A small machine builder supplies potteries with handling equipment, about twenty machines a year, each made to order for one customer. Its customers move unfired sanitaryware in rows of three from a casting line to pallets on a drying line. Two people now carry each piece, and both backs and ware suffer. They need a gantry palletizing robot with a gripper that takes a whole row at once.

The ware is soft and porous and may only be touched on its front and back flanks. The pieces in a row differ in width. The hall is indoors, with clay dust and damp. The machine works two shifts and is serviced by the pottery's own fitter. A piece must not fall if power or air fails. The customer fences the cell, which must meet ISO 10218-2 and IEC 60204-1. This is a middle-priced machine: lost shifts cost more than good bought parts, but special tooling will never pay back.

| Need | Target or limit |
|---|---|
| Load | 120 kg: three pieces of 40 kg |
| Row | across the travel, pieces 690 mm apart |
| Piece | 300 to 360 mm between flanks; flank 450 mm long, 200 mm high |
| Mean pressure on the ware | 30 kPa at most |
| Usable travel | 2.3 m or more, at 1 m/s |
| Lift | from a grip centre 750 mm above the floor, up 450 mm or more, at 250 mm/s |
| Cycle | 20 s or less, there and back |
| Life of the lift drive | 15,000 h |
| Set-down | within 3 mm of the taught place |
| Floor kept clear for the two lines, along the travel | 3.2 m |
| Room, with all motion | 4.9 m long, 2.3 m deep, 4.3 m high |
| Mass without cabinet | 1,400 kg at most |
| Supply | 400 V three-phase, 3.1 kW; air at 6 bar |

# The design

**What hangs from the beam**

The payload is 120 kg, but three grippers on a 690 mm pitch make a frame about 2 m long. I estimate ram and gripper at 294 kg and the carriage at 116 kg. The lift therefore raises 414 kg, or 4.06 kN, and the travel drive moves 530 kg. The centre of this weight lies in front of the beam, so the beam is twisted as well as bent.

A single post with a boom would leave the floor freest. At 2.3 m reach, 5.2 kN on a 160 x 8 square post drops the boom's end by about 18 mm through the post's bending alone (5,200 x 2,300² x 2,600 / EI). Bringing that within 3 mm takes a post six times as stiff. I use two posts 4 m apart, which leave 3,580 mm between their foot plates.

A beam of the posts' own section would sag 1.8 mm at mid-span. A 260 x 180 x 8 tube sags 0.5 mm (FL³/48EI) and, being closed, takes the twist easily. I would like to fill the posts with concrete against sway, but that adds 250 kg to a machine of about 1.2 t and breaks the mass limit. They stay hollow, with flared skirts at the foot and gussets at the cap plates. The beam bolts on with eight M16 at each post, so the gantry travels in pieces.

**Travel: rack, not screw**

A 32 mm screw 3 m long whirls near 500 rpm, yet needs 1,900 rpm for 1 m/s even with a 32 mm lead. A rack has no such limit. A module 3 pinion with 24 teeth has a 36 mm pitch radius, so 1 m/s is 265 rpm, or 2,650 rpm at the motor through a 10:1 planetary reducer. A 1.5 kW motor of 4.77 N m gives 4.77 x 10 x 0.94 / 0.036 = 1,245 N, which accelerates 530 kg at 2.3 m/s². Three times that for short stops gives 7 m/s². Such a stop puts 134 N m on the 120 N m reducer, and the brake up to 140 N m, so I order the reducer with a rating of 180 N m for emergency stops.

The hard stop loads the guides most. The ram and load pull about 1.1 m below the rails: 414 x 7 x 1.1 = 3.2 kN m. Blocks 200 mm apart on two rails then see about 8 kN each, so I take size 35 rails with four sealed blocks.

Rails and rack need a straight bed, and a welded beam is not straight. I weld on 25 mm flats and machine them to 20 mm afterwards, with a shoulder to lay each rail and the rack against. They come in three lengths because our mill is short.

**Lift: a ram that slides through the carriage**

The ceiling allows a rigid ram to rise past the beam. At the top of its stroke the motor reaches 3,907 mm. A rack here would need 4,060 x 0.036 = 146 N m, beyond the 120 N m reducer. A 32 x 10 ball screw needs 4,060 x 0.01 / (2π x 0.9) = 7.2 N m, so an 8 N m motor drives it directly through a clamp coupling. At 1,500 rpm that is 250 mm/s. The motor's 14 N m brake holds 8.8 kN.

The screw turns in bearing units on the ram, and the nut stays on the carriage. The gripper hangs on the screw's own line, so its weight puts hardly any tilting moment on the lift guides. Two size 30 rails on the ram's back run in four blocks on a 24 mm steel saddle. Two cheeks carry the saddle 89 mm in front of the carriage plate, and the lift's cable chain hangs in that space. The left cheek is the datum, and a shim takes up the gap at the right one.

**Holding soft ware of uneven width**

Suction fails on porous clay. One cylinder for all three pieces would close on the widest and leave the others loose. Each station gets two cylinders, and each cylinder closes one pair of arms. It pulls a plunger up, and two links draw the arms together.

At 6 bar a 63 mm cylinder pulls 1,682 N on its rod side. Through links at 22.6° and the arm's levers of 278 and 950 mm, each pad presses with 590 N open and about 440 N closed. On a 180 mm pad 590 N is 23 kPa. With a tenth lost to seals and a friction of 0.5, four pads hold 4 x 440 x 0.9 x 0.5 = 790 N. A 40 kg piece asks 480 N when its weight and a 7 m/s² stop add up.

The pitch of 690 mm leaves little room. With arms 600 mm apart at each station, the stud ends of neighbouring stations are 8 mm apart when open. The arms are 50 x 30 x 4 tube in S355, deep side in the direction of the grip. The link's slot weakens them where bending is greatest, and there they see about 85 MPa. Ball joints let the pads follow the flank by 8°.

**Twenty a year**

No piece earns a mould or a press tool. Plates are laser-cut, and sheet brackets are also folded. Frames are welded from standard tube and machined afterwards only where something must run true. Pins, bosses, sleeves and bushes are turned. Aluminium serves for the motor neck, risers, gripper adapter and guide sleeves, acetal for the plungers' bushes, and 42CrMo4 for plungers and pins. The rubber facings, 240 a year, are plain discs and are cut by water jet, which needs no die. Guides, drives, cylinders, valves and chains are bought.

**Lines, stops and failures**

Six lines climb the left post, lie in a tray behind the beam and cross to the carriage in an energy chain. Three of them and the gripper's bus cable go on through the narrower chain to the ram. A valve terminal on the gripper keeps the twelve cylinder tubes short. A pilot check valve at each cylinder's nose holds the grip if air fails, and the valves spring to a closed centre. A pump greases the guides, nut and rack.

Limit switches trip 120 mm before the travel buffers and 20 mm before the lift's. I estimate stops of 91 mm by the drive, 108 mm by the brake alone, and 18 mm for the lift. These margins are thin and must be tested.

**Building and servicing it**

The posts stand first, then the beam goes on and is levelled. Rails, rack and carriage plate follow. The lift is built on a bench, hoisted in, rested on two dowels and screwed to the cheeks. The gripper comes next, then the chains and lines. The travel drive comes out forwards through the carriage plate, and each cylinder lifts out with its plunger; the middle station's two sit 29 mm under the ram's foot, so the gripper must be taken down for them. For work below, lock screws pin the ram to the nut block at either of two heights.

**Check against the brief**

- Load: lift drive met, 4,524 N rated against 4,061 N, only 11% to spare. Grip to be tested, since 0.5 is an assumed friction.
- Row and piece: met; pads 408 mm apart open and 274 mm closed, covering 400 x 180 mm of flank.
- Pressure: met, 23 kPa.
- Travel: met, 2,560 mm between switches at 1 m/s.
- Lift: met; pad centres run from 688 to 1,248 mm, so 498 mm above 750, at 250 mm/s.
- Cycle: met by calculation, about 13 s with 300 mm lifts and 17 s over the full travel and lift (2 x 3 s of travel, 4 x 2.3 s of lift and 2 x 0.8 s of gripping), against 20 s.
- Lift drive life, at three transfers a minute: about 19,000 h estimated with 300 mm lifts, to be tested; missed, at about 12,500 h, if every lift is the full 450 mm. The nut and the fixed bearings must be rated 20% higher, for 12,500 x 1.2³ = 21,600 h, since the ram's weight is only estimated; the bearings may need more room on the ram, and the nut in its block.
- Set-down: to be tested. Sag is 0.5 mm and tooth play 0.15 mm; the posts' sway, the beam's twist and the gripper's play come on top and have to be worked out.
- Clear floor: met, 3,580 mm.
- Room: met, 4,420 x 2,062 x about 3,910 mm.
- Mass: met; my sum of the assemblies is about 1,206 kg.
- Supply: 2.75 kW of motors and 0.24 kW of controls make 2.99 kW; the losses in motors and drives come on top, so both motors at full power together would miss the 3.1 kW limit. The controller therefore runs travel and lift in turn, as the 17 s cycle counts them; that leaves 1.36 kW for losses (3.1 - 1.5 - 0.24), to be tested. Air met at 6 bar.
- Power or air failure: brakes and check valves are provided; to be tested. Air that leaks past a valve's closed centre can build up in the pilot tube, open the check valve and free the ware, so the valves must be changed for ones whose centre vents both cylinder lines.
- Standards: to be assessed with the customer's fence.
- Clay dust and damp: not shown. The guides and the ball nut are sealed, but rack and screw run uncovered and much of the steel is only blackened. Covers, rust protection and the motors' sealing class must be settled before release.
- Price: not costed; bought parts and shop hours must be priced before the design is released.

Two more weak spots remain. A travel buffer takes 100 J, while the loaded carriage at full speed carries 265 J; the buffer alone is good for about 0.6 m/s. Each buffer must take 265 J, the energy of the spinning rotor and the motor's push over its stroke, which may use up some of the 260 mm of spare travel. The stop angles and their screws must be checked for that blow. The lift's only brake sits above the coupling, so a broken coupling would drop the ram. The fence and the lock screws protect people from that, but not the ware, nor a fitter who steps in before the screws are set. A second 14 N m spring brake must grip the screw itself, below the coupling; its room, and what trips it if the coupling breaks in mid-stroke, have to be worked out.

The model below has no second brake yet, nor the stronger buffers, nut and fixed bearings, nor the venting valves, covers and better rust protection, and these hold up its release.

design.py (build123d, millimetres) builds the pieces and their assembly, and ends with product, the parts list, where each made piece names the folder of its shop programs. Its other words: bodies: what moves as one, the first standing still; joins: how the copies of a body hold; joints: a tree, each at 0 in the pose drawn; stops: copies that meet at the end of a range; loops: pins that close a linkage; couples: gears, screws, belts and cables; cables: drawn only; order: each copy with the way it comes from, and how far; show: about six seconds of the product at work; stands: false if it is held, hung or bolted down; mounted: what a wall, door or bench holds; yearly: how many are made in a year; spec: the ratings, loads, sizes and flows of such a product; drives: what moves each axis; tools: tool points with their payload; unit: two parts of one bought reducer or screw. Part 1 of 4:

FILE: design.py
"""Two-post gantry transfer robot: rack-driven travel, ball-screw lift, three-station pneumatic clamp gripper."""

import functools
import math

from build123d import *


UP, DOWN, FRONT, BACK, RIGHT, LEFT = (0, 0, 1), (0, 0, -1), (0, -1, 0), (0, 1, 0), (1, 0, 0), (-1, 0, 0)
STANDING = (Align.CENTER, Align.CENTER, Align.MIN)
HANGING = (Align.CENTER, Align.CENTER, Align.MAX)


def both(size, middle=0):
    return middle - size, middle + size


def grid(xs, ys, z):
    return [(x, y, z) for x in xs for y in ys]


def row(count, pitch):
    return [(k - (count - 1) / 2) * pitch for k in range(count)]


def ring(diameter, angles, z):
    return [(diameter / 2 * math.cos(math.radians(a)), diameter / 2 * math.sin(math.radians(a)), z) for a in angles]


# ---------------------------------------------------------------- threads and fits
PITCH = {4: 0.7, 5: 0.8, 6: 1, 8: 1.25, 10: 1.5, 12: 1.75, 16: 2}
TAP_DRILL = {4: 3.3, 5: 4.2, 6: 5, 8: 6.8, 10: 8.5, 12: 10.2, 16: 14}
CLEAR = {4: 4.5, 5: 5.5, 6: 6.6, 8: 9, 10: 11, 12: 13.5, 16: 17.5}
HEAD = {4: 7, 5: 8.5, 6: 10, 8: 13, 10: 16, 12: 18, 16: 24}  # ISO 4762
KEY_SIZE = {4: 3, 5: 4, 6: 5, 8: 6, 10: 8, 12: 10, 16: 14}
SINK = {8: (15, 9), 10: (18, 11), 12: (19, 16)}  # counterbore: diameter, depth
RUN_OUT = 3  # pitches drilled past a blind thread
LEAD_IN = 0.5
EDGE_BREAK, MOUTH_BREAK = 0.5, 0.2  # on the cut edges that a hand or a cable meets, and on the mouths of open holes; small pieces are tumbled instead
DOWEL_D, DOWEL_L = 8, 24  # ISO 2338
DOWEL_DEPTH, DOWEL_PRESS = 14, 7.97  # each dowel is pressed into one piece and slides into the other
DOWEL_FLOAT = 2  # the second dowel of a pair slides into a slot that is so much longer toward the first: it only sets the angle
BOSS_PLAY = 0.1  # of a welded boss in its hole
SWITCH_D, SWITCH_PITCH, SWITCH_HOLE, SWITCH_L, SWITCH_GAP = 12, 1, 12.5, 60, 2  # M12 x 1 inductive switch; its two nuts set the gap

# ---------------------------------------------------------------- axes
RAM_X = -1080
# Travel and lift are given from buffer to buffer; the limit switches trip earlier and the controller stops before them
TRAVEL = (-320, 2480)
LIFT = (-50, 550)
GRIP = (0, 40)
PAYLOAD_KG = 120
TRAVEL_SPEED, LIFT_SPEED, GRIP_SPEED = 1000, 250, 50  # mm a second
# From full speed with the payload, delays included, the carriage stops in 91 by its drive and in 108 by its brake alone, and the ram in 18; the drives latch a trip.
TRAVEL_TRIP, LIFT_TRIP = 120, 20  # from switch to buffer

# ---------------------------------------------------------------- posts
SPAN = 4000
POST_W, POST_WALL = 160, 8
FOOT_W, FOOT_D, FOOT_T = 420, 560, 25
ANCHOR_HOLE, VENT_D = 18, 30
ANCHOR_HOLES = grid(row(3, 140), both(240), FOOT_T) + grid(both(185), [0], FOOT_T)
JACK_HOLES = grid(both(70), both(240), FOOT_T) + grid(both(185), both(120), FOOT_T)  # M16, for the screws that level the gantry until it is grouted
SKIRT_T, SKIRT_TOP, SKIRT_FOOT, SKIRT_GAP = 6, 500, 154, 0.15
SKIRT_RISE, SKIRT_RUN = SKIRT_TOP - FOOT_T, SKIRT_FOOT - POST_W / 2
SKIRT_L, SKIRT_LEAN = math.hypot(SKIRT_RISE, SKIRT_RUN), math.degrees(math.atan2(SKIRT_RUN, SKIRT_RISE))
SKIRT_CORNERS = [(SKIRT_GAP - SKIRT_FOOT, 0), (SKIRT_FOOT + SKIRT_T, 0), (POST_W / 2 + SKIRT_T, SKIRT_L), (SKIRT_GAP - POST_W / 2, SKIRT_L)]
CAP_W, CAP_D, CAP_T, CAP_Z = 320, 330, 25, 2550
CAP_HOLES = grid(both(120) + both(22), both(130), CAP_T)
POST_L = CAP_Z - FOOT_T
GUSSET_W, GUSSET_H, GUSSET_T, GUSSET_LAND, GUSSET_SNIP, GUSSET_AT = 68, 135, 10, 8, 16, 58
INLET_W, INLET_H, INLET_D, INLET_Z, INLET_TAB = 120, 200, 90, 1000, 4  # connector box
INLET_HOLES = grid(both(45), both(INLET_H / 2 + 40), INLET_TAB)
INLET_GLANDS, GLAND_H, BUTTON_THREAD = row(6, 18), 18, (22, 1.5, 8)
# The lines that run from the left post to the carriage: diameter, and lane in the energy chain
TRUNK = {"travel power": (13, -29.5), "travel encoder": (7, -17.5), "multicore": (11, -6.5), "lift power": (13, 7.5), "lift encoder": (7, 19.5), "air": (10, 30)}
COMB_SIZE, COMB_Z, COMB_HOLES = (112, 20, 58), 1800, grid([0], both(22), INLET_TAB)  # their clamp on the post
COCK_SIZE, COCK_X, COCK_Z, COCK_HOLES = (34, 60, 62), 52, 1400, grid([0], both(60), INLET_TAB)  # air inlet valve
EARTH_X, EARTH_Z, LUG_T, LUG_BARREL, LUG_L = INLET_GLANDS[-1], 1260, 1, 7, 24  # earth point
POST_HOLES = [(across + x, POST_W / 2, middle - FOOT_T + z) for across, middle, holes in ((0, INLET_Z, INLET_HOLES), (0, COMB_Z, COMB_HOLES), (COCK_X, COCK_Z, COCK_HOLES), (EARTH_X, EARTH_Z, [(0, 0, 0)]))
              for x, z, _ in holes]

# ---------------------------------------------------------------- beam, travel guides and rack
BEAM_L, BEAM_D, BEAM_H, BEAM_WALL = 4268, 180, 260, 8
BEAM_Z = CAP_Z + 2 * CAP_T + BEAM_H / 2
BEAM_TOP, BEAM_FACE = BEAM_Z + BEAM_H / 2, -BEAM_D / 2
END_T, END_LAND = 6, 5
SEAT_STOCK, SEAT_T, SHOULDER_H = 25, 20, 4  # the stock covers the bow of the welded beam; rails and rack are laid against the shoulders
RAIL_SEAT_EDGES, RACK_SEAT_EDGES = both(25), (-10, 15)  # from the row of screws
SEAT_Y, SEAT_THREAD = BEAM_FACE - SEAT_T, 12
RAIL_PITCH, RAIL_SINK = 80, (14, 12)
# Profile rails HG35 and HG30: rail width and height, block width, length and mounted height, hole square, depth of its threads
GUIDE_35, GUIDE_30 = (34, 29, 70, 112, 55, 50, 12), (28, 26, 60, 98, 45, 40, 10)
X_RAIL_L, X_RAIL_X, X_RAIL_HALF = 3400, 65, 90
X_RAIL_HOLES = row(43, RAIL_PITCH)
X_BLOCKS = grid(both(100), both(X_RAIL_HALF), 0)
MODULE, PINION_TEETH, RACK_TEETH, PRESSURE_ANGLE, BACKLASH = 3, 24, 318, 20, 0.15
TOOTH_PITCH, PINION_R = math.pi * MODULE, MODULE * PINION_TEETH / 2
RACK_L, RACK_W, RACK_HOLE_AT = RACK_TEETH * TOOTH_PITCH, 29, 17
RACK_PITCH = 100
RACK_HOLES = row(30, RACK_PITCH)
PINION_X, PINION_Z = 280, -10  # on the carriage
RACK_Z = BEAM_Z + PINION_Z + PINION_R
RACK_X = RAM_X + PINION_X + 113 * TOOTH_PITCH
SEAT_GAP = 2  # each seat is welded on in three lengths, which the mill can travel
RAIL_SEAT_HOLES, MIDDLE_SEAT_HOLES, RACK_SEAT_HOLES = (grid(row(count, pitch), [0], SEAT_T) for count, pitch in ((14, RAIL_PITCH), (15, RAIL_PITCH), (10, RACK_PITCH)))
RAIL_SEAT_X, RACK_SEAT_X = both(X_RAIL_HOLES[-1] - RAIL_SEAT_HOLES[-1][0]), row(3, len(RACK_SEAT_HOLES) * RACK_PITCH)
RAIL_SHOULDER, RACK_SHOULDER = -GUIDE_35[0] / 2, RACK_W - MODULE - RACK_HOLE_AT
FELT_TEETH, FELT_W, FELT_AXLE, FELT_HEAD = 18, 27, 12, (18, 2)  # a felt pinion greases the rack
FELT_R = MODULE * FELT_TEETH / 2
FELT_X, FELT_Z = PINION_X - 10 * TOOTH_PITCH, PINION_Z + PINION_R - FELT_R

# ---------------------------------------------------------------- carriage
RELIEF, SEAT_PLAY, SEAT_CORNER = 3, 2, 5.5  # milled seats of blocks, rails and bearing units: one wall is the datum, the other stands off
CAR_T, CAR_LEFT, CAR_RIGHT, CAR_HALF, CAR_TOP, CAR_CORNER = 25, -200, 365, 140, 260, 12
CAR_BACK = SEAT_Y - GUIDE_35[4] + RELIEF
CAR_FRONT = CAR_BACK - CAR_T
CAR_OPENING = (124, 148)
CAR_SEAT = (2 * (X_BLOCKS[-1][0] + 62), GUIDE_35[2] + SEAT_PLAY)
CAR_SEAT_Y = (-X_RAIL_HALF, X_RAIL_HALF - SEAT_PLAY / 2)  # the plate hangs on the upper blocks by its datum wall
CAR_BLOCK_SINK = (SINK[8][0], 8)
CAR_FELT_TAP, FELT_OUT = (FELT_X, FELT_Z, CAR_T), SEAT_Y - (RACK_W + FELT_W) / 2 - CAR_BACK
CAR_LINE_HOLE, CAR_LINE_D = (178, 38, CAR_T), 20  # grease lines pass through it
CAR_BLOCK_HOLES = [p for x, y, _ in X_BLOCKS for p in grid(both(GUIDE_35[5] / 2, x), both(GUIDE_35[5] / 2, y), CAR_T)]
MOUNT_W, MOUNT_H, MOUNT_T, MOUNT_INSIDE, MOUNT_WALL, MOUNT_EAR, MOUNT_SINK = 104, 204, 17, 120, 10, 14, (17, 7)  # drive mount
MOUNT_Z, MESH_SET = 5, 4  # the reducer's face on the carriage, and the travel of the slots
MOUNT_SEAT = MOUNT_Z - CAR_T
MOUNT_FRONT = MOUNT_SEAT - MOUNT_EAR
MOUNT_SLOTS = grid(both(32), both(88), MOUNT_FRONT)
CAR_MOUNT_TAPS = [(PINION_X + x, PINION_Z + y, CAR_T) for x, y, _ in MOUNT_SLOTS]
GUARD_T, GUARD_DROP, GUARD_H, GUARD_NOTCH, GUARD_STEPS, GUARD_THREAD = 3, 49, 79, 21, (1, MOUNT_T + 2, 68), 8  # pinion guard
MOUNT_TAPS = {side: grid([side[0] * MOUNT_W / 2], both(15), MOUNT_T / 2) for side in (LEFT, RIGHT)}
GUARD_HOLES = [(z, MOUNT_W / 2 + GUARD_T, GUARD_DROP + y) for _, y, z in MOUNT_TAPS[LEFT]]
# Planetary reducer, size 120, 10:1
REDUCER_D, REDUCER_L, REDUCER_PILOT, REDUCER_RATIO, REDUCER_SHAFT, REDUCER_COLLAR = 115, 150, 80, 10, (25, 55), 5
REDUCER_HOLES = ring(100, (45, 135, 225, 315), 0)
PINION_L, PINION_HUB, KEY = 51, 50, (8, 7, 40)  # key: DIN 6885 A
RETAINER_D, RETAINER_T = 36, 4
# Servo motors, 110 flange
MOTOR_W, MOTOR_FLANGE, MOTOR_PILOT, MOTOR_SHAFT, X_MOTOR_L, Z_MOTOR_L = 110, 12, (95, 4), (19, 55), 175, 200
MOTOR_HOLES = grid(both(46), both(46), 0)
SOCKET_D, SOCKET_H, SOCKET_AT, SOCKET_BACK, PLUG_H, PLUG_L = 23, 12, 20, 60, 30, 45  # M23 x 1
X_MOTOR_NM, Z_MOTOR_NM, OVERLOAD = 4.77, 8, 3

# ---------------------------------------------------------------- ram and lift drive
RAM_W, RAM_T, RAM_BOTTOM, RAM_TOP, RAM_FRONT = 390, 20, 2010, 3070, -400
RAM_H, RAM_Z, RAM_BACK = RAM_TOP - RAM_BOTTOM, (RAM_TOP + RAM_BOTTOM) / 2, RAM_FRONT + RAM_T
RAM_SEAT = RAM_BACK - RELIEF
SIDE_D, SIDE_T = 80, 10
LID_W, LID_D, LID_T, LID_STOCK, LID_OVER = 400, 140, 22, 25, 5  # top and foot are faced after welding
HOIST_HOLES = grid(both(150), [0], LID_T)  # M12, for the eyebolts that the lift is hoisted by
WINDOW, WINDOW_R, WINDOW_Z = (100, 170), 10, 2600
Z_RAIL_L, Z_RAIL_Z, Z_RAIL_HALF = 1000, 2545, 95
Z_RAIL_HOLES = row(13, RAIL_PITCH)
# Ball screw 32 x 10 in support units BK25 and BF25. It turns at 1500 rpm (d x n 48 000) under a mean load of 3.6 kN. The nut (33 kN, load factor 1.2) and the
# fixed bearings (27 kN) each last 400 million turns: 3.4 million transfers of four 300 strokes, or 19 000 hours at three a minute.
SCREW_D, SCREW_LEAD, JOURNAL_D, SCREW_END_D = 32, 10, 25, 20
SCREW_FOOT, SCREW_LOW, SCREW_HIGH, SCREW_TOP = 2160, 2190, 2925, 3066
SUPPORT_W, SUPPORT_H, SUPPORT_AXIS, SUPPORT_HOLE, SUPPORT_GRIP, SUPPORT_SINK = 106, 80, 48, 42.5, 70, (17.5, 11)
BK_L, BK_Z, BK_SLEEVE, BK_ROWS, BF_L, BF_Z, LOCKNUT = 42, 2950, 54, both(11), 30, 2175, (43, 20)
SCREW_Y = RAM_SEAT + SUPPORT_AXIS
LID_Y = RAM_FRONT - LID_OVER + LID_D / 2 - SCREW_Y
NUT_D, NUT_L, NUT_FLANGE = 50, 90, (80, 62, 12)  # ball nut SFU3210
NUT_BORE = NUT_D + 0.5  # the nut finds the screw's line in it; its screws are tightened last, through the window
NUT_HOLES = ring(65, (-45, 0, 45, 135, 180, 225), 0)
NUT_BLOCK_W, NUT_BLOCK_H, NUT_BLOCK_FRONT, NUT_BLOCK_Z, NUT_THREAD = 110, 90, 41, 2780, 18
LOCK_Z, LOCK_PROUD = (2305, 2880), 50
LOCK_LIFTS, LOCK_HOLE = (500, -20), (13, 12)  # the two service heights, inside the limit switches, at which a lock screw enters the nut block
LOCK_HOLES = [(0, -NUT_BLOCK_FRONT, z + lift - NUT_BLOCK_Z) for z, lift in zip(LOCK_Z, LOCK_LIFTS)]
COUPLING_D, COUPLING_L, COUPLING_Z = 60, 100, 3036
NECK_H, NECK_WAIST, NECK_BORE, NECK_PILOT, NECK_FLANGES = 65, 96, 68, (80, 5), (12, 15)
NECK_ACCESS, NECK_ACCESS_D = (0, NECK_WAIST / 2, 30), 20  # reaches the coupling's clamp screw
NECK_Z, NECK_ROUND = RAM_TOP + LID_T, 150  # the flanges are turned round, then milled square
NECK_FIT, NECK_THREAD = 0.04, 12  # play of the spigot in the ram's top
RISER_H, RISER_L = 41, 80
SADDLE_W, SADDLE_H, SADDLE_T, SADDLE_STOCK, SADDLE_THREAD, SADDLE_CHAMFER, SADDLE_SINK = 276, 400, 24, 25, 28, 1, 11
SADDLE_Z = BEAM_Z + CAR_TOP - SADDLE_H / 2
SADDLE_SEAT = RAM_SEAT + GUIDE_30[4] + RISER_H
SADDLE_FRONT = SADDLE_SEAT - RELIEF
SADDLE_BACK = SADDLE_FRONT + SADDLE_T
NUT_BLOCK_BACK = SADDLE_SEAT - SCREW_Y
SADDLE_ROWS, BUMPER_X, BUMPER, BUMPER_THREAD = row(3, 135), both(60), (40, 30), 14
Z_BLOCKS = grid(both(Z_RAIL_HALF), SADDLE_ROWS[::2], 0)
RISER_HOLES = grid(both(GUIDE_30[5] / 2), both(GUIDE_30[5] / 2), RISER_H)
SADDLE_BLOCK_HOLES = [(x + u, y + v, SADDLE_T) for x, y, _ in Z_BLOCKS for u, v, _ in RISER_HOLES]
NUT_BLOCK_TAPS = [(x, NUT_BLOCK_BACK, z) for x in both(45) for z in both(30, NUT_BLOCK_H / 2)]
NUT_BLOCK_DOWELS = [(x, NUT_BLOCK_BACK, NUT_BLOCK_H / 2) for x in both(45)]
SADDLE_NUT_HOLES, SADDLE_DOWELS = ([(x, NUT_BLOCK_Z + z - SADDLE_Z, SADDLE_T) for x, _, z in holes] for holes in (NUT_BLOCK_TAPS, NUT_BLOCK_DOWELS))
SEAT_END = 12  # a seat is that much longer than what stands in it, for the cutter's corners
SADDLE_SEATS = ([((x, y), (GUIDE_30[2] + 1, RISER_L + SEAT_END)) for x, y, _ in Z_BLOCKS]
                + [((0, SADDLE_DOWELS[0][1]), (NUT_BLOCK_W + SEAT_END, NUT_BLOCK_H + SEAT_PLAY))])
CHEEK_L, CHEEK_T, CHEEK_REBATE, CHEEK_LIP, CHEEK_LEAD_IN, CHEEK_THREAD = 350, 20, 4, 10, 2, 22
SHIM_T = 0.5  # the left cheek is the saddle's datum; the right one stands off by a shim that is picked to fit
CHEEK_STEP = CAR_FRONT - SADDLE_BACK
CHEEK_W = CHEEK_STEP + SADDLE_T + CHEEK_LIP
CHEEK_X = both((SADDLE_W + SHIM_T + CHEEK_T) / 2 - CHEEK_REBATE, SHIM_T / 2)
CHEEK_HOLES = grid(SADDLE_ROWS, [CHEEK_STEP + SADDLE_T / 2], CHEEK_T - CHEEK_REBATE)
CHEEK_TAPS, CHEEK_DOWELS = grid(both(155) + both(55), [0], CHEEK_T / 2), grid(both(125), [0], CHEEK_T / 2)
CAR_CHEEK_HOLES, CAR_DOWELS = (grid(CHEEK_X, [SADDLE_Z - BEAM_Z + p[0] for p in holes], CAR_T) for holes in (CHEEK_TAPS, CHEEK_DOWELS))
# Two dowels in the saddle's edges lie on the cheeks; they set the lift's height and square it
SADDLE_RESTS = {side: [(side[0] * SADDLE_W / 2, (CHEEK_L + DOWEL_D) / 2, SADDLE_T / 2)] for side in (LEFT, RIGHT)}
PUMP_Z, PUMP_Y, PUMP_OUT, PUMP_W, PUMP_TAB = 2915, 36, 58, 66, 5
PUMP_HOLES = grid(both(22), [-20], PUMP_TAB)
DOSER_SIZE, DOSER_Y, DOSER_Z, DOSER_TAB = (30, 70, 30), 58, 2770, 4  # grease distributor
DOSER_HOLES, DOSER_PORTS, DOSER_PORT_Z, DOSER_PORT_H = grid([0], both(45), DOSER_TAB), row(5, 12), 19, 8
CHEEK_FITTING_TAPS = [(SADDLE_Z - height - z, out + y, CHEEK_T) for height, out, holes in ((PUMP_Z, PUMP_Y, PUMP_HOLES), (DOSER_Z, DOSER_Y, DOSER_HOLES)) for y, z, _ in holes]

# ---------------------------------------------------------------- end stops and limit switches
STOP_LEG, STOP_T, STOP_L, RIB_T, RIB_LEG = 100, 10, 80, 10, 85
BUFFER_T, BUFFER_W, BUFFER_H = 30, 50, 100
STOP_X = (RAM_X + TRAVEL[0] + CAR_LEFT - BUFFER_T, RAM_X + TRAVEL[1] + CAR_RIGHT + BUFFER_T)
STOP_FOOT_HOLES = [(x, STOP_T, z) for x in (32, 82) for z in both(25)]
BUFFER_HOLES = both(25)
STOP_FACE_HOLES = [(STOP_T, STOP_LEG - BUFFER_W / 2, z) for z in BUFFER_HOLES]
DOG_T, DOG_STEM, DOG_BAR = 6, (28, 80), (85, 22)
DOG_HOLES, DOG_REACH = grid([0], (10, 30), DOG_T), DOG_STEM[1] + DOG_BAR[1] / 2
X_DOGS, X_DOG_Y, Z_DOGS, Z_DOG_X = both(1585), -40, (2211, 3013), -150
SHEET_T, SHEET_R = 4, 4
SHELF_L, SHELF_LEG, SHELF_Z = 560, (42, 55), 2902
SHELF_SWITCHES = both(X_DOGS[1] - DOG_BAR[0] / 2 + TRAVEL_TRIP - RAM_X - TRAVEL[1])
SHELF_HOLES = [(x, SHEET_T, 30) for x in both(170)]
SHELF_REACH = X_DOG_Y - DOG_REACH - CAR_BACK
FLAG_W, FLAG_LEG = 36, (58, 205)
FLAG_RISE, FLAG_CRANK = 25, (90, 150)  # the bracket is cranked, so that its screws pass above the travel buffer
FLAG_Z = (Z_DOGS[0] + DOG_BAR[0] / 2 + LIFT[1] - LIFT_TRIP, Z_DOGS[1] - DOG_BAR[0] / 2 + LIFT[0] + LIFT_TRIP)
FLAG_HOLES = [(x, FLAG_LEG[1] - CAR_T / 2, SHEET_T) for x in both(9, FLAG_RISE)]
FLAG_Y, FLAG_REACH = CAR_BACK - FLAG_LEG[1], CAR_LEFT - Z_DOG_X + DOG_REACH

# ---------------------------------------------------------------- energy chain, tray and chain arm
CHAIN_PITCH, CHAIN_BEND, CHAIN_H, CHAIN_INSIDE, CHAIN_SIDE, CHAIN_PIN = 62.5, 36, 36, 75, 4, 12
CHAIN_LOWER, CHAIN_CURVE, CHAIN_UPPER, CHAIN_SAG, CHAIN_PLAY = 4, 5, 23, 4, 0.3
CHAIN_LINKS = CHAIN_LOWER + CHAIN_CURVE + CHAIN_UPPER
CHAIN_X, CHAIN_Y, CHAIN_DROP, CHAIN_FOOT, CHAIN_CLAMP = 60, 175, 25, (40, 55, 4), 24
# A narrower chain of the same bend hangs between the cheeks and takes four lines to the ram: diameter and lane
LIFT_LINES = {"bus": (9, 19), "lift power": (TRUNK["lift power"][0], 6), "lift encoder": (TRUNK["lift encoder"][0], -6), "air": (TRUNK["air"][0], -17.5)}
LIFT_CHAIN_INSIDE, LIFT_CHAIN_DOWN, LIFT_CHAIN_UP, LIFT_CHAIN_Y, LIFT_CHAIN_Z = 50, 5, 8, -228, 2880
LIFT_CHAIN_LINKS = LIFT_CHAIN_DOWN + CHAIN_CURVE + LIFT_CHAIN_UP
LIFT_CHAIN_FOOT, LIFT_CHAIN_TAPS, LIFT_CHAIN_THREAD = 22, both(15), 12
CHEEK_CHAIN_HOLES = grid([LIFT_CHAIN_Z + CHAIN_FOOT[0] - SADDLE_Z], [CAR_FRONT - LIFT_CHAIN_Y + y for y in LIFT_CHAIN_TAPS], CHEEK_T)
TRAY_L, TRAY_W, TRAY_H, TRAY_T, TRAY_FLOOR, TRAY_GAP = 1798, 144, 60, 2, 2750, 4
TRAY_X = both((TRAY_L + TRAY_GAP) / 2)
TRAY_HOLES = grid(both(600), both(55), TRAY_T)
TRAY_CHAIN_HOLES = grid([CHAIN_X - CHAIN_FOOT[0] - TRAY_X[1]], both(CHAIN_FOOT[1]), TRAY_T)
PERCH_W, PERCH_LEG = 60, (60, 160)  # tray bracket
PERCH_HOLES = [(x, SHEET_T, 40) for x in both(17)]
PERCH_TRAY_HOLES = [(0, CHAIN_Y - BEAM_D / 2 + y, 0) for _, y, _ in TRAY_HOLES[:2]]
PERCH_X = [x + u for x in TRAY_X for u, _, _ in TRAY_HOLES[::2]]
BRIDGE_T, BRIDGE_LEFT, BRIDGE_RIGHT, BRIDGE_END, BRIDGE_Z = 6, -160, 130, 245, BEAM_Z + CAR_TOP  # chain arm
BRIDGE_HOLES = grid(row(3, 100), [CAR_BACK - CAR_T / 2], BRIDGE_T)
BRIDGE_CHAIN_HOLES = grid([-CHAIN_FOOT[0]], both(CHAIN_FOOT[1], CHAIN_Y), BRIDGE_T)
BRIDGE_SLOT, BRIDGE_SLOT_X = (76, 90), -102
HUB_BOX, HUB_AT, HUB_TAB = (80, 120, 50), (70, 20), 4  # junction box
HUB_HOLES = grid([0], both(HUB_BOX[1] / 2 + 10), HUB_TAB)
BRIDGE_BOX_HOLES = [(HUB_AT[0] + x, HUB_AT[1] + y, BRIDGE_T) for x, y, _ in HUB_HOLES]
LOOP_CLAMP, LOOP_CLAMP_Y, LOOP_CLAMP_HOLES = (20, 30, 142), -125, grid([0], both(26), HUB_TAB)  # leads the lift's lines to their chain
ARCH_Z, BUS_Z = BRIDGE_Z + 105, BRIDGE_Z + 60  # height of the trunk's lines and of the gripper's bus cable over the chain arm
LOOP_Z = {name: ARCH_Z + TRUNK[name][1] if name in TRUNK else BUS_Z for name in LIFT_LINES}
CHAIN_RISE = BRIDGE_Z - CHAIN_DROP - TRAY_FLOOR - CHAIN_H / 2
CHAIN_START = CHAIN_BEND / 2 - math.degrees(math.acos(CHAIN_RISE * math.sin(math.radians(CHAIN_BEND / 2)) / CHAIN_PITCH))
LIFT_CHAIN_X = CHEEK_X[0] + CHEEK_T / 2 + LIFT_CHAIN_FOOT
LIFT_CHAIN_TOP = LIFT_CHAIN_Z + (LIFT_CHAIN_UP - LIFT_CHAIN_DOWN) * CHAIN_PITCH - CHAIN_RISE * math.tan(math.radians(CHAIN_BEND / 2 - CHAIN_START))
HANGER_W, HANGER_LEG, HANGER_THREAD = 2 * LID_T, (54, 66), 15  # the angle on the ram's top that carries this chain
HANGER_X, HANGER_Y = LIFT_CHAIN_X + CHAIN_RISE + LIFT_CHAIN_FOOT, SCREW_Y + LID_Y + LID_D / 2
HANGER_HOLES = [(-LID_T / 2, SHEET_T, z) for z in (22, 42)]
HANGER_CHAIN_HOLES = grid([RAM_TOP - LIFT_CHAIN_TOP - CHAIN_FOOT[0]], [LIFT_CHAIN_Y + y - HANGER_Y for y in LIFT_CHAIN_TAPS], SHEET_T)
LID_HANGER_TAPS = [(HANGER_X + z, LID_Y + LID_D / 2, -x) for x, _, z in HANGER_HOLES]
BRIDGE_TAPS = BRIDGE_CHAIN_HOLES + BRIDGE_BOX_HOLES + [(BRIDGE_SLOT_X + y, LOOP_CLAMP_Y, BRIDGE_T) for _, y, _ in LOOP_CLAMP_HOLES]
CLEAT_X, CLEAT_Z, CLEAT_OUT, CLEAT_TAB, CLEAT_SCREW = -168, (Z_DOGS[0] + 25, Z_DOGS[1] - 25), 21, 5, 22
REGULATOR_X, REGULATOR_Z, REGULATOR_TAB = -88, 2070, 4
REGULATOR_HOLES = grid(both(15), [32], REGULATOR_TAB)

# Holes of the beam, the carriage plate and the ram plate that follow from the above
BEAM_STOP_HOLES = [(stop + way * x, BEAM_FACE, z) for stop, way in zip(STOP_X, (-1, 1)) for x, _, z in STOP_FOOT_HOLES]
BEAM_DOG_HOLES = grid(X_DOGS, [X_DOG_Y - y for _, y, _ in DOG_HOLES], BEAM_H / 2)
BEAM_TRAY_HOLES = [(x + u, BEAM_D / 2, TRAY_FLOOR - TRAY_T - z - BEAM_Z) for x in PERCH_X for u, _, z in PERCH_HOLES]
CAR_TOP_TAPS = [(x, CAR_TOP, CAR_T / 2) for x, _, _ in BRIDGE_HOLES]
CAR_FLAG_TAPS = [(CAR_LEFT, z + u - BEAM_Z, CAR_T / 2) for z in FLAG_Z for u, _, _ in FLAG_HOLES]
CAR_SHELF_TAPS = [(x, SHELF_Z + z - BEAM_Z, 0) for x, _, z in SHELF_HOLES]
BRIDGE_THREAD, FLAG_THREAD = 17, 15
# The ram plate is drawn from behind: its x runs up the ram, its y to the right
RAM_RAIL_HOLES = grid([Z_RAIL_Z - RAM_Z + z for z in Z_RAIL_HOLES], both(Z_RAIL_HALF), RAM_T - RELIEF)
RAM_SUPPORT_HOLES = grid([BK_Z - RAM_Z + z for z in BK_ROWS] + [BF_Z - RAM_Z], both(SUPPORT_HOLE), RAM_T - RELIEF)
RAM_LOCK_HOLES = grid([z - RAM_Z for z in LOCK_Z], [0], RAM_T)
RAM_SMALL_HOLES = (grid([z - RAM_Z for z in Z_DOGS], [Z_DOG_X - y for _, y, _ in DOG_HOLES], RAM_T) + grid([z - RAM_Z for z in CLEAT_Z], [CLEAT_X + CLEAT_SCREW], RAM_T)
                   + [(REGULATOR_Z + z - RAM_Z, REGULATOR_X + x, RAM_T) for x, z, _ in REGULATOR_HOLES])
RAM_SEATS = [((z - RAM_Z, y + SEAT_PLAY / 2), (length + SEAT_END, width + SEAT_PLAY))
             for z, y, length, width in [(Z_RAIL_Z, y, Z_RAIL_L, GUIDE_30[0]) for y in both(Z_RAIL_HALF)] + [(BK_Z, 0, BK_L, SUPPORT_W), (BF_Z, 0, BF_L, SUPPORT_W)]]

# ---------------------------------------------------------------- gripper
STATIONS, ARM_HALF, ROW_HALF = row(3, 690), 300, 110
UNITS = [(x, y) for y in STATIONS for x in both(ROW_HALF)]
ADAPTER_W, ADAPTER_H = 120, 50
ADAPTER_HOLES, ADAPTER_DOWELS = grid(both(45), both(45), ADAPTER_H), grid([0], both(45), ADAPTER_H)
SPINE_W, SPINE_H, SPINE_WALL, SPINE_L, SPINE_CAP_T, SPINE_BOSS = 140, 50, 4, 1534, 3, 25
SPINE_TOP = RAM_BOTTOM - LID_T - ADAPTER_H
SPACER_D, SPACER_X, SPACER_THREAD = 40, both(45), 26
SPIGOT_HOLE, SPIGOT_PLAY, SPIGOT_L = 16, 0.2, 5  # the posts' ends locate the frame on the spine
DECK_WASHER = (13, 30, 6)  # DIN 7349
SPINE_POST_HOLES = grid(SPACER_X, STATIONS, SPINE_H / 2)
SPINE_RAM_HOLES = [(x, y, -SPINE_H / 2) for x, y, _ in ADAPTER_HOLES]
SPINE_DOWELS = [(x, y, SPINE_H / 2) for x, y, _ in ADAPTER_DOWELS]
VALVE_BOX, VALVE_Y, VALVE_TAB = (90, 150, 52), -575, 4
VALVE_HOLES = grid([0], both(VALVE_BOX[1] / 2 + 10), VALVE_TAB)
VALVE_PORTS, VALVE_PORT_H = row(6, 22), 10
SPINE_VALVE_HOLES = [(x, VALVE_Y + y, SPINE_H / 2) for x, y, _ in VALVE_HOLES]
TUBE_W, TUBE_H, TUBE_WALL, FRAME_W, FRAME_Z, TUBE_VENT = 30, 50, 3, 370, 1700, 4
FRAME_L, CROSS_L = 2 * (STATIONS[-1] + ARM_HALF) + TUBE_W, FRAME_W - 2 * TUBE_W
DECK_W, DECK_D, DECK_T, DECK_TUBES = 350, 140, 8, both(60)
DECK_Z = FRAME_Z + TUBE_H + DECK_T
SPACER_L = SPINE_TOP - SPINE_H - DECK_Z
# Cylinder ISO 15552, bore 63, stroke 80; it works in the inner half of its stroke
CYL_W, CYL_BORE, CYL_STROKE, CYL_L, CYL_COVER, CYL_PILOT, CYL_THREAD = 75, 63, 80, 201, 32, (45, 29), 16
CYL_ROD, ROD_IN, ROD_FLATS, ROD_THREAD, ROD_NUT = 20, 37, (17, 7), (16, 1.5, 32), (24, 8)
CYL_OUT = ROD_IN + GRIP[1]
SENSOR_L, SENSOR_Z = 40, DECK_Z + (CYL_L + CYL_STROKE - GRIP[1]) / 2  # the stroke sensor lies along the path of the piston's magnet
AIR_BAR = 6
CYL_HOLES = grid(both(28.25), both(28.25), 0)
PORT_THREAD, ELBOW_OUT, ELBOW_L = (16.7, 1.337, 8), 14, 24  # G3/8
PILOT_PLAY = 0.1
DECK_HOLES = [(x + u, v, DECK_T) for x in both(ROW_HALF) for u, v, _ in CYL_HOLES]
DECK_POST_HOLES = grid(SPACER_X, [0], DECK_T)
SLEEVE_D, SLEEVE_L, SLEEVE_FLANGE, SLEEVE_ROUND, SLEEVE_BORE, SLEEVE_RECESS = 50, 165, (80, 24), 100, 32, 23  # the flange is turned round, then milled square
GUIDE_SEAT, GUIDE_L, GUIDE_FLANGE, GUIDE_FIT, GUIDE_PLAY = 36, 35, (52, 15), 0.05, 0.25
GUIDE_GROOVE, SET_SCREW = (33.6, 5.2), (5, 8)  # a set screw stands in the bush's groove
SET_SCREW_HOLE = (0, SLEEVE_D / 2, GUIDE_L / 2 - SLEEVE_L)
PLUNGER_D, PLUNGER_COLLAR, PLUNGER_THREAD, FORK_W, FORK_DEPTH, FORK_PIN = 30, (38, 12), 28, 14, 31, 15
PLUNGER_Z = FRAME_Z + TUBE_H - SLEEVE_L - GUIDE_FLANGE[1] - GRIP[1] - 2 * FORK_PIN
PLUNGER_TOP = DECK_Z - CYL_OUT - ROD_NUT[1] - 2
PLUNGER_L, APEX_Z = PLUNGER_TOP - PLUNGER_Z, PLUNGER_Z + FORK_PIN
SLEEVE_CHAMBER, SLEEVE_STEP = PLUNGER_COLLAR[0] + 1, FRAME_Z + TUBE_H - PLUNGER_TOP + PLUNGER_COLLAR[1]
LINK_L, LINK_W, LINK_T, LINK_OFFSET = 325, 24, 6, 3.5
LINK_EYE, LINK_BLEND = 30, 20  # the eyes lie inside the fork and the arm
LINK_ANGLE = math.degrees(math.acos(ARM_HALF / LINK_L))
KNEE_Z = APEX_Z - LINK_L * math.sin(math.radians(LINK_ANGLE))
PIN_D, PIN_PLAY, PIN_HEAD, PIN_END_PLAY, PIN_TAIL, BUSH_D = 12, 0.04, (18, 6), 0.8, 5, 14
CLIP, CLIP_PLAY = (9, 18.5, 1.1), 0.05  # DIN 6799
BRACKET_L, BRACKET_BASE, EAR_T, EAR_GAP, PIVOT_DROP, EAR_END, EAR_CHAMFER = 84, 14, 10, 31, 32, 15, 7
BRACKET_HOLES = grid(both(32), [0], 0)
BRACKET_GRIP, PIVOT_Z = EAR_GAP + 2 * EAR_T, FRAME_Z - PIVOT_DROP
TUBE_BRACKET_HOLES, TUBE_ACCESS_D = grid([x + u for x in both(ROW_HALF) for u, _, _ in BRACKET_HOLES], [0], TUBE_H / 2), 15
ARM_W, ARM_D, ARM_WALL = 30, 50, 4  # the deep side takes the grip: under 80 MPa at the slot's end
ARM_ABOVE, ARM_BELOW, PAD_DROP, ARM_BOSS, STUD_HOLE = 15, 983, 950, 17, 12.5
ARM_KNEE = KNEE_Z - PIVOT_Z
ARM_SLOT, ARM_SLOT_Z = (8, 96), ARM_KNEE - 4
SHOE_W, SHOE_H, SHOE_T = 50, 66, 8
BALL_D, BALL_OUT, BALL_BASE, BALL_FLANGE, BALL_SWING = 22, 27, 20, (76, 7), 8  # ball joint with M12 stud
PAD_D, PAD_T, FACING_D, FACING_T = 164, 6, 180, 10
PAD_HOLES = ring(60, (90, 210, 330), PAD_T)
EYE_PROUD = 20  # of the part sensor below its plate


# ================================================================ features
def at(x, y, z, facing=UP, turn=0):
    """A place whose z points along facing."""
    across = {BACK: LEFT, RIGHT: BACK, LEFT: FRONT}.get(facing, RIGHT)
    return Location(Plane((x, y, z), across, facing)) * Rot(0, 0, turn)


def on(places, points, facing=UP):
    """The points of a piece, on each of its copies."""
    return [place * at(*point, facing) for place in places for point in points]


def level(points, z):
    return [(x, y, z) for x, y, _ in points]


def drilled(points, d, depth, facing=UP):
    with Locations(*on([Location()], points, facing)):
        Cylinder(d / 2, depth, align=HANGING, mode=Mode.SUBTRACT)


def tapped(points, d, depth, facing=UP):
    """Blind threads, with the tap drill's run-out."""
    drilled(points, d, depth, facing)
    drilled(points, TAP_DRILL[d], depth + RUN_OUT * PITCH[d], facing)


def eased(points, d, facing=UP, width=LEAD_IN):
    """Lead-in chamfers on the mouths of holes."""
    with Locations(*on([Location()], points, facing)):
        Cone(d / 2, d / 2 + width, width, align=HANGING, mode=Mode.SUBTRACT)


def dowel_slot(point, facing):
    """Lies along x, with a lead-in round its mouth."""
    with BuildPart(mode=Mode.PRIVATE) as slot:
        with BuildSketch(Plane(at(*point, facing))) as outline:
            SlotCenterToCenter(DOWEL_FLOAT, DOWEL_D)
        extrude(outline.sketch, -DOWEL_DEPTH)
        extrude(outline.sketch.moved(Pos(-LEAD_IN * Vector(facing))), LEAD_IN, taper=-45)
    add(slot.part, mode=Mode.SUBTRACT)


def flat_edges(part):
    """The edges of a plate's top and underside."""
    return part.faces().filter_by(Plane.XY).edges()


def milled_seats(seats, z):
    """Shallow pockets about the height z, each given by its centre and its size."""
    with BuildSketch(Plane.XY.offset(z)) as outline:
        for centre, size in seats:
            with Locations(centre):
                RectangleRounded(*size, SEAT_CORNER)
    extrude(outline.sketch, RELIEF, both=True, mode=Mode.SUBTRACT)


def hollow_section(plane, width, height, wall):
    with BuildSketch(plane) as section:
        RectangleRounded(width, height, 2 * wall)
        RectangleRounded(width - 2 * wall, height - 2 * wall, wall, mode=Mode.SUBTRACT)
    return section.sketch


def tube_with_broken_ends(plane, width, height, wall, length):
    """The edge breaks run out in the tube's round corners."""
    with Locations(plane):
        bar = Box(width, height, length)
    chamfer(bar.faces().filter_by(plane).edges(), EDGE_BREAK)
    extrude(hollow_section(plane, width, height, wall), length / 2, both=True, mode=Mode.INTERSECT)


def half_section(points):
    """Radius and height of a turned piece."""
    with BuildSketch(Plane.XZ) as section:
        Polygon(*points, align=None)
    return section.sketch


def channel(width, height, thickness):
    """Section of a sheet channel along x, open at the top and bent at a radius of its thickness."""
    with BuildSketch(Plane.YZ) as section:
        Rectangle(width, height, align=(Align.CENTER, Align.MIN))
        fillet(section.vertices().group_by(Axis.Y)[0], 2 * thickness)
        with Locations((0, thickness)):
            RectangleRounded(width - 2 * thickness, 2 * height, thickness, align=(Align.CENTER, Align.MIN), mode=Mode.SUBTRACT)
    return section.sketch


def bent_angle(width, legs):
    """Section of a sheet angle along x: the first leg rises along z, the second lies along y."""
    with BuildSketch(Plane.YZ.offset(-width / 2)) as section:
        Polygon((0, 0), (legs[1], 0), (legs[1], SHEET_T), (SHEET_T, SHEET_T), (SHEET_T, legs[0]), (0, legs[0]), align=None)
        fillet(section.vertices().sort_by_distance((SHEET_T, SHEET_T, 0))[0], SHEET_R)
        fillet([v for v in section.vertices() if abs(v.X) + abs(v.Y) < 0.01], SHEET_R + SHEET_T)
    return section.sketch


# ================================================================ posts and beam
def make_foot_plate():
    with BuildPart() as part:
        with BuildSketch():
            RectangleRounded(FOOT_W, FOOT_D, 10)
        extrude(amount=FOOT_T)
        chamfer(flat_edges(part), EDGE_BREAK)
        Hole(VENT_D / 2)  # vents the post
        drilled(ANCHOR_HOLES, ANCHOR_HOLE, FOOT_T)
        drilled(JACK_HOLES, 16, FOOT_T)
        eased(JACK_HOLES, 16)
    return part.part


def make_post():
    with BuildPart() as part:
        extrude(hollow_section(Plane.XY, POST_W, POST_W, POST_WALL), POST_L)
        drilled(POST_HOLES, 6, POST_WALL, BACK)  # M6 for connector box, trunk clamp, air valve and earth lug
    return part.part


def make_skirt_plate():
    """Each of the four plates laps over its neighbour's edge; the lapping edge and the upper one lie open, and are broken."""
    with BuildPart() as part:
        with BuildSketch():
            Polygon(*SKIRT_CORNERS, align=None)
        extrude(amount=SKIRT_T)
        outer = part.edges().group_by(Axis.Z)[-1]
        chamfer([outer.sort_by(way)[-1] for way in (Axis.X, Axis.Y)], EDGE_BREAK)
    return part.part


def make_cap_plate():
    with BuildPart() as part:
        with BuildSketch():
            RectangleRounded(CAP_W, CAP_D, 8)
        extrude(amount=CAP_T)
        chamfer(flat_edges(part), EDGE_BREAK)
        Hole(VENT_D / 2)
        drilled(CAP_HOLES, CLEAR[16], CAP_T)
    return part.part


def web(width, height, thickness):
    """A triangular web with blunt tips, its heel snipped to clear the weld."""
    with BuildPart() as part:
        with BuildSketch():
            Polygon((GUSSET_SNIP, 0), (width, 0), (width, GUSSET_LAND), (GUSSET_LAND, height), (0, height), (0, GUSSET_SNIP), align=None)
        extrude(amount=thickness)
    return part.part


def make_gusset():
    return web(GUSSET_W, GUSSET_H, GUSSET_T)


def make_beam():
    with BuildPart() as part:
        tube_with_broken_ends(Plane.YZ, BEAM_D, BEAM_H, BEAM_WALL, BEAM_L)
        drilled(BEAM_STOP_HOLES, 8, BEAM_WALL, FRONT)
        drilled(BEAM_DOG_HOLES, 6, BEAM_WALL)
        drilled(BEAM_TRAY_HOLES, 8, BEAM_WALL, BACK)
    return part.part


def make_beam_end():
    with BuildPart() as part:
        with BuildSketch():
            RectangleRounded(BEAM_D - 2 * END_LAND, BEAM_H - 2 * END_LAND, 2 * BEAM_WALL - END_LAND)
        extrude(amount=END_T)
    return part.part


def seat(edges, shoulder, holes, pitch):
    """A bar with a datum shoulder along one edge."""
    far, near = edges if shoulder > 0 else edges[::-1]
    with BuildPart() as part:
        with BuildSketch(Plane.YZ):
            Polygon((far, 0), (near, 0), (near, SEAT_T + SHOULDER_H), (shoulder, SEAT_T + SHOULDER_H), (shoulder, SEAT_T), (far, SEAT_T), align=None)
        extrude(amount=(len(holes) * pitch - SEAT_GAP) / 2, both=True)
        tapped(holes, 8, SEAT_THREAD)
    return part.part


def make_rail_seat():
    return seat(RAIL_SEAT_EDGES, RAIL_SHOULDER, RAIL_SEAT_HOLES, RAIL_PITCH)


def make_middle_rail_seat():
    return seat(RAIL_SEAT_EDGES, RAIL_SHOULDER, MIDDLE_SEAT_HOLES, RAIL_PITCH)


def make_rack_seat():
    return seat(RACK_SEAT_EDGES, RACK_SHOULDER, RACK_SEAT_HOLES, RACK_PITCH)


def make_stop_angle():
    with BuildPart() as part:
        with BuildSketch():
            Polygon((0, 0), (STOP_LEG, 0), (STOP_LEG, STOP_T), (STOP_T, STOP_T), (STOP_T, STOP_LEG), (0, STOP_LEG), align=None)
        extrude(amount=STOP_L / 2, both=True)
        drilled(STOP_FOOT_HOLES, CLEAR[8], STOP_T, BACK)
        drilled(STOP_FACE_HOLES, CLEAR[8], STOP_T, RIGHT)
    return part.part


def make_stop_rib():
    return web(RIB_LEG, RIB_LEG, RIB_T)


def make_switch_dog():
    with BuildPart() as part:
        with BuildSketch():
            Rectangle(DOG_STEM[0], DOG_REACH, align=(Align.CENTER, Align.MIN))
            with Locations((0, DOG_REACH)):
                RectangleRounded(*DOG_BAR, 3)
        extrude(amount=DOG_T)
        drilled(DOG_HOLES, CLEAR[6], DOG_T)
    return part.part


def make_tray():
    with BuildPart() as part:
        extrude(channel(TRAY_W, TRAY_H, TRAY_T), TRAY_L / 2, both=True)
        chamfer(part.faces().filter_by(Plane.YZ).edges() + part.edges().filter_by(Axis.X).group_by(Axis.Z)[-1], EDGE_BREAK)
        drilled(TRAY_HOLES + TRAY_CHAIN_HOLES, CLEAR[6], TRAY_T)
    return part.part


def make_tray_bracket():
    with BuildPart() as part:
        extrude(bent_angle(PERCH_W, PERCH_LEG), PERCH_W)
        drilled(PERCH_HOLES, CLEAR[8], SHEET_T, BACK)
        drilled(PERCH_TRAY_HOLES, CLEAR[6], SHEET_T, DOWN)
    return part.part


# ================================================================ carriage
def carriage_outline():
    with BuildSketch() as outline:
        Polygon((CAR_LEFT, -CAR_HALF), (CAR_RIGHT, -CAR_HALF), (CAR_RIGHT, CAR_HALF), (-CAR_LEFT, CAR_HALF), (-CAR_LEFT, CAR_TOP), (CAR_LEFT, CAR_TOP), align=None)
        fillet(outline.vertices(), CAR_CORNER)
        with Locations((PINION_X, PINION_Z)):
            RectangleRounded(*CAR_OPENING, CAR_CORNER, mode=Mode.SUBTRACT)  # the whole travel drive comes out through it
    return outline.sketch


def make_carriage_plate():
    with BuildPart() as part:
        extrude(carriage_outline(), CAR_T)
        chamfer(flat_edges(part), EDGE_BREAK)
        milled_seats([((0, y), CAR_SEAT) for y in CAR_SEAT_Y], 0)
        drilled(CAR_MOUNT_TAPS + [CAR_FELT_TAP], 10, CAR_T)
        drilled([CAR_LINE_HOLE], CAR_LINE_D, CAR_T)
        drilled(CAR_BLOCK_HOLES, CLEAR[8], CAR_T)
        drilled(CAR_BLOCK_HOLES, *CAR_BLOCK_SINK)
        drilled(CAR_CHEEK_HOLES, CLEAR[10], CAR_T)
        drilled(level(CAR_CHEEK_HOLES, 0), SINK[10][0], SINK[10][1] + RELIEF, DOWN)
        drilled(CAR_DOWELS, DOWEL_PRESS, CAR_T)
        eased(CAR_DOWELS, DOWEL_PRESS)
        drilled(CAR_SHELF_TAPS, 6, CAR_T, DOWN)
        tapped(CAR_TOP_TAPS, 8, BRIDGE_THREAD, BACK)
        tapped(CAR_FLAG_TAPS, 6, FLAG_THREAD, LEFT)
    return part.part


def make_drive_mount():
    """A cranked plate: the reducer bears on z = 0, the pinion is above it, and both ears lie on the carriage's front."""
    inner, outer = MOUNT_INSIDE / 2, MOUNT_INSIDE / 2 + MOUNT_WALL
    side = [(inner, 0), (inner, MOUNT_FRONT), (MOUNT_H / 2, MOUNT_FRONT), (MOUNT_H / 2, MOUNT_SEAT), (outer, MOUNT_SEAT), (outer, MOUNT_T)]
    with BuildPart() as part:
        with BuildSketch(Plane.YZ):
            Polygon(*side, *[(-y, z) for y, z in reversed(side)], align=None)
        extrude(amount=MOUNT_W / 2, both=True)
        with BuildSketch(Plane.XY.offset(MOUNT_FRONT)):
            with Locations(*level(MOUNT_SLOTS, 0)):
                SlotCenterToCenter(MESH_SET, CLEAR[10], rotation=90)  # set the tooth play
        extrude(amount=MOUNT_EAR, mode=Mode.SUBTRACT)
        drilled([(0, 0, MOUNT_T)], REDUCER_PILOT, MOUNT_T)
        eased([(0, 0, 0)], REDUCER_PILOT, DOWN)
        drilled(level(REDUCER_HOLES, MOUNT_T), CLEAR[10], MOUNT_T)
        drilled(level(REDUCER_HOLES, MOUNT_T), *MOUNT_SINK)
        for facing, holes in MOUNT_TAPS.items():
            tapped(holes, 5, GUARD_THREAD, facing)
    return part.part


def make_pinion_guard():
    """A trough round the pinion that reaches up to the rack's teeth, so that no gap lets a finger in."""
    start, step, end = GUARD_STEPS
    with BuildPart() as part:
        extrude(channel(MOUNT_W + 2 * GUARD_T, GUARD_H, GUARD_T).moved(Pos(start, 0, 0)), end - start)
        Box(step, 2 * MOUNT_W, GUARD_NOTCH, align=(Align.MIN, Align.CENTER, Align.MIN), mode=Mode.SUBTRACT)
        drilled(GUARD_HOLES, CLEAR[5], MOUNT_W + 2 * GUARD_T, BACK)
    return part.part

def make_pinion_retainer():
    with BuildPart() as part:
        Cylinder(RETAINER_D / 2, RETAINER_T, align=STANDING)
        chamfer(part.edges().sort_by(Axis.Z)[-1], LEAD_IN)
        Hole(CLEAR[10] / 2)
    return part.part


def make_cheek():
    """Its rebate takes the saddle's edge, and the step is the saddle's stop."""
    floor = CHEEK_T - CHEEK_REBATE
    with BuildPart() as part:
        with BuildSketch(Plane.YZ):
            Polygon((0, 0), (CHEEK_W, 0), (CHEEK_W, floor - CHEEK_LEAD_IN), (CHEEK_W - CHEEK_LEAD_IN, floor), (CHEEK_STEP, floor), (CHEEK_STEP, CHEEK_T), (0, CHEEK_T), align=None)
        extrude(amount=CHEEK_L / 2, both=True)
        outer, *_, inner = part.faces().filter_by(Plane.XY).sort_by(Axis.Z)
        chamfer(outer.edges() + inner.edges().filter_by(Axis.Y), EDGE_BREAK)
        drilled(CHEEK_HOLES, CLEAR[12], CHEEK_T)
        drilled(CHEEK_CHAIN_HOLES, CLEAR[6], CHEEK_T)
        drilled(CHEEK_FITTING_TAPS, 6, CHEEK_T)
        tapped(CHEEK_TAPS, 10, CHEEK_THREAD, FRONT)
        drilled(CHEEK_DOWELS[:1], DOWEL_D, DOWEL_DEPTH, FRONT)
        eased(CHEEK_DOWELS[:1], DOWEL_D, FRONT)
        dowel_slot(CHEEK_DOWELS[1], FRONT)
    return part.part


def make_saddle():
    """Risers and nut block stand in seats of one depth; the screws are sunk, so that the lift's chain runs past a smooth back."""
    with BuildPart() as part:
        Box(SADDLE_W, SADDLE_H, SADDLE_T, align=STANDING)
        chamfer(part.edges().filter_by(Axis.Y).group_by(Axis.Z)[-1], SADDLE_CHAMFER)
        front, back = part.faces().filter_by(Plane.XY).sort_by(Axis.Z)
        chamfer(front.edges() + back.edges().filter_by(Axis.X), EDGE_BREAK)
        milled_seats(SADDLE_SEATS, 0)
        for holes, d in ((SADDLE_BLOCK_HOLES, 8), (SADDLE_NUT_HOLES, 10)):
            drilled(holes, CLEAR[d], SADDLE_T)
            drilled(holes, SINK[d][0], SADDLE_SINK)
        hole, slot = level(SADDLE_DOWELS, RELIEF)
        drilled([hole], DOWEL_D, SADDLE_T, DOWN)
        eased([hole], DOWEL_D, DOWN)
        dowel_slot(slot, DOWN)
        for way, side, end in ((-1, LEFT, FRONT), (1, RIGHT, BACK)):
            tapped(grid([way * SADDLE_W / 2], SADDLE_ROWS, SADDLE_T / 2), 12, SADDLE_THREAD, side)
            tapped(grid(BUMPER_X, [way * SADDLE_H / 2], SADDLE_T / 2), 8, BUMPER_THREAD, end)
            drilled(SADDLE_RESTS[side], DOWEL_PRESS, DOWEL_DEPTH, side)
            eased(SADDLE_RESTS[side], DOWEL_PRESS, side)
    return part.part


def make_saddle_shim():
    with BuildPart() as part:
        with BuildSketch():
            RectangleRounded(CHEEK_L, SADDLE_T, 3)
        extrude(amount=SHIM_T)
        drilled(grid(SADDLE_ROWS, [0], SHIM_T), CLEAR[12], SHIM_T)
    return part.part


def make_riser():
    with BuildPart() as part:
        Box(GUIDE_30[2], RISER_L, RISER_H, align=STANDING)
        drilled(RISER_HOLES, CLEAR[8], RISER_H)
    return part.part


def make_nut_block():
    with BuildPart() as part:
        with Locations((0, -NUT_BLOCK_FRONT, 0)):
            Box(NUT_BLOCK_W, NUT_BLOCK_FRONT + NUT_BLOCK_BACK, NUT_BLOCK_H, align=(Align.CENTER, Align.MIN, Align.MIN))
        Hole(NUT_BORE / 2)
        eased([(0, 0, 0)], NUT_BORE, DOWN)
        tapped(NUT_HOLES, 8, NUT_THREAD, DOWN)
        tapped(NUT_BLOCK_TAPS, 10, NUT_THREAD, BACK)
        drilled(NUT_BLOCK_DOWELS, DOWEL_PRESS, DOWEL_DEPTH, BACK)
        eased(NUT_BLOCK_DOWELS, DOWEL_PRESS, BACK)
        drilled(LOCK_HOLES, *LOCK_HOLE, FRONT)
        eased(LOCK_HOLES, LOCK_HOLE[0], FRONT)
    return part.part


def make_chain_arm():
    with BuildPart() as part:
        with BuildSketch():
            with Locations((BRIDGE_LEFT, CAR_FRONT)):
                RectangleRounded(BRIDGE_RIGHT - BRIDGE_LEFT, BRIDGE_END - CAR_FRONT, 10, align=Align.MIN)
            with Locations((BRIDGE_SLOT_X, CHAIN_Y)):
                RectangleRounded(*BRIDGE_SLOT, 10, mode=Mode.SUBTRACT)
        extrude(amount=BRIDGE_T)
        chamfer(flat_edges(part), EDGE_BREAK)
        drilled(BRIDGE_HOLES, CLEAR[8], BRIDGE_T)
        drilled(BRIDGE_TAPS, 6, BRIDGE_T)
    return part.part


def make_travel_switch_shelf():
    with BuildPart() as part:
        extrude(bent_angle(SHELF_L, SHELF_LEG), SHELF_L)
        tips = [part.faces().sort_by(way)[-1] for way in (Axis.Y, Axis.Z)]
        chamfer((part.faces().filter_by(Plane.YZ) + tips).edges(), EDGE_BREAK)
        drilled(SHELF_HOLES, CLEAR[6], SHEET_T, BACK)
        drilled(grid(SHELF_SWITCHES, [SHELF_REACH], SHEET_T), SWITCH_HOLE, SHEET_T)
    return part.part


def flag_outline(start):
    """The cranked leg of the lift switch bracket, from that place on."""
    side = [(0, start), (0, FLAG_CRANK[0]), (FLAG_RISE, FLAG_CRANK[1]), (FLAG_RISE, FLAG_LEG[1])]
    return [(x + FLAG_W / 2, y) for x, y in side] + [(x - FLAG_W / 2, y) for x, y in reversed(side)]


def make_lift_switch_bracket():
    with BuildPart() as part:
        extrude(bent_angle(FLAG_W, (FLAG_LEG[0], FLAG_LEG[0])), FLAG_W)
        with BuildSketch():
            Polygon(*flag_outline(FLAG_LEG[0]), align=None)
        extrude(amount=SHEET_T)
        drilled(FLAG_HOLES, CLEAR[6], SHEET_T)
        drilled([(0, SHEET_T, FLAG_REACH)], SWITCH_HOLE, SHEET_T, BACK)
    return part.part


# ================================================================ ram
def ram_outline():
    with BuildSketch() as outline:
        Rectangle(RAM_H, RAM_W)
        with Locations((WINDOW_Z - RAM_Z, 0)):
            RectangleRounded(WINDOW[1], WINDOW[0], WINDOW_R, mode=Mode.SUBTRACT)
    return outline.sketch


def make_ram_plate():
    """The edges that are welded stay square."""
    with BuildPart() as part:
        extrude(ram_outline(), RAM_T)
        front, back = part.faces().filter_by(Plane.XY).sort_by(Axis.Z)
        chamfer(front.outer_wire().edges().filter_by(Axis.X) + front.inner_wires().edges() + back.inner_wires().edges(), EDGE_BREAK)
        milled_seats(RAM_SEATS, RAM_T)
        for holes, d in ((RAM_RAIL_HOLES, 8), (RAM_SUPPORT_HOLES, 10), (RAM_LOCK_HOLES, 12), (RAM_SMALL_HOLES, 6)):
            drilled(holes, d, RAM_T)
        for holes, d in ((RAM_RAIL_HOLES, 8), (RAM_SUPPORT_HOLES, 10)):
            eased(level(holes, 0), d, DOWN, MOUTH_BREAK)
    return part.part


def make_ram_side():
    with BuildPart() as part:
        Box(RAM_H, SIDE_D, SIDE_T, align=STANDING)
        chamfer(part.edges().filter_by(Axis.X).group_by(Axis.Y)[-1], EDGE_BREAK)
    return part.part


def lid_outline():
    with BuildSketch() as outline:
        with Locations((0, LID_Y)):
            RectangleRounded(LID_W, LID_D, 4)
    return outline.sketch


def make_ram_top():
    with BuildPart() as part:
        extrude(lid_outline(), LID_T)
        chamfer(flat_edges(part), EDGE_BREAK)
        Hole(NECK_PILOT[0] / 2)
        eased([(0, 0, LID_T)], NECK_PILOT[0])
        tapped(level(MOTOR_HOLES, LID_T), 6, NECK_THREAD)
        drilled(HOIST_HOLES, 12, LID_T)
        tapped(LID_HANGER_TAPS, 6, HANGER_THREAD, BACK)
    return part.part


def make_lift_chain_hanger():
    with BuildPart() as part:
        extrude(bent_angle(HANGER_W, HANGER_LEG), HANGER_W)
        drilled(HANGER_HOLES, CLEAR[6], SHEET_T, BACK)
        drilled(HANGER_CHAIN_HOLES, CLEAR[6], SHEET_T)
    return part.part
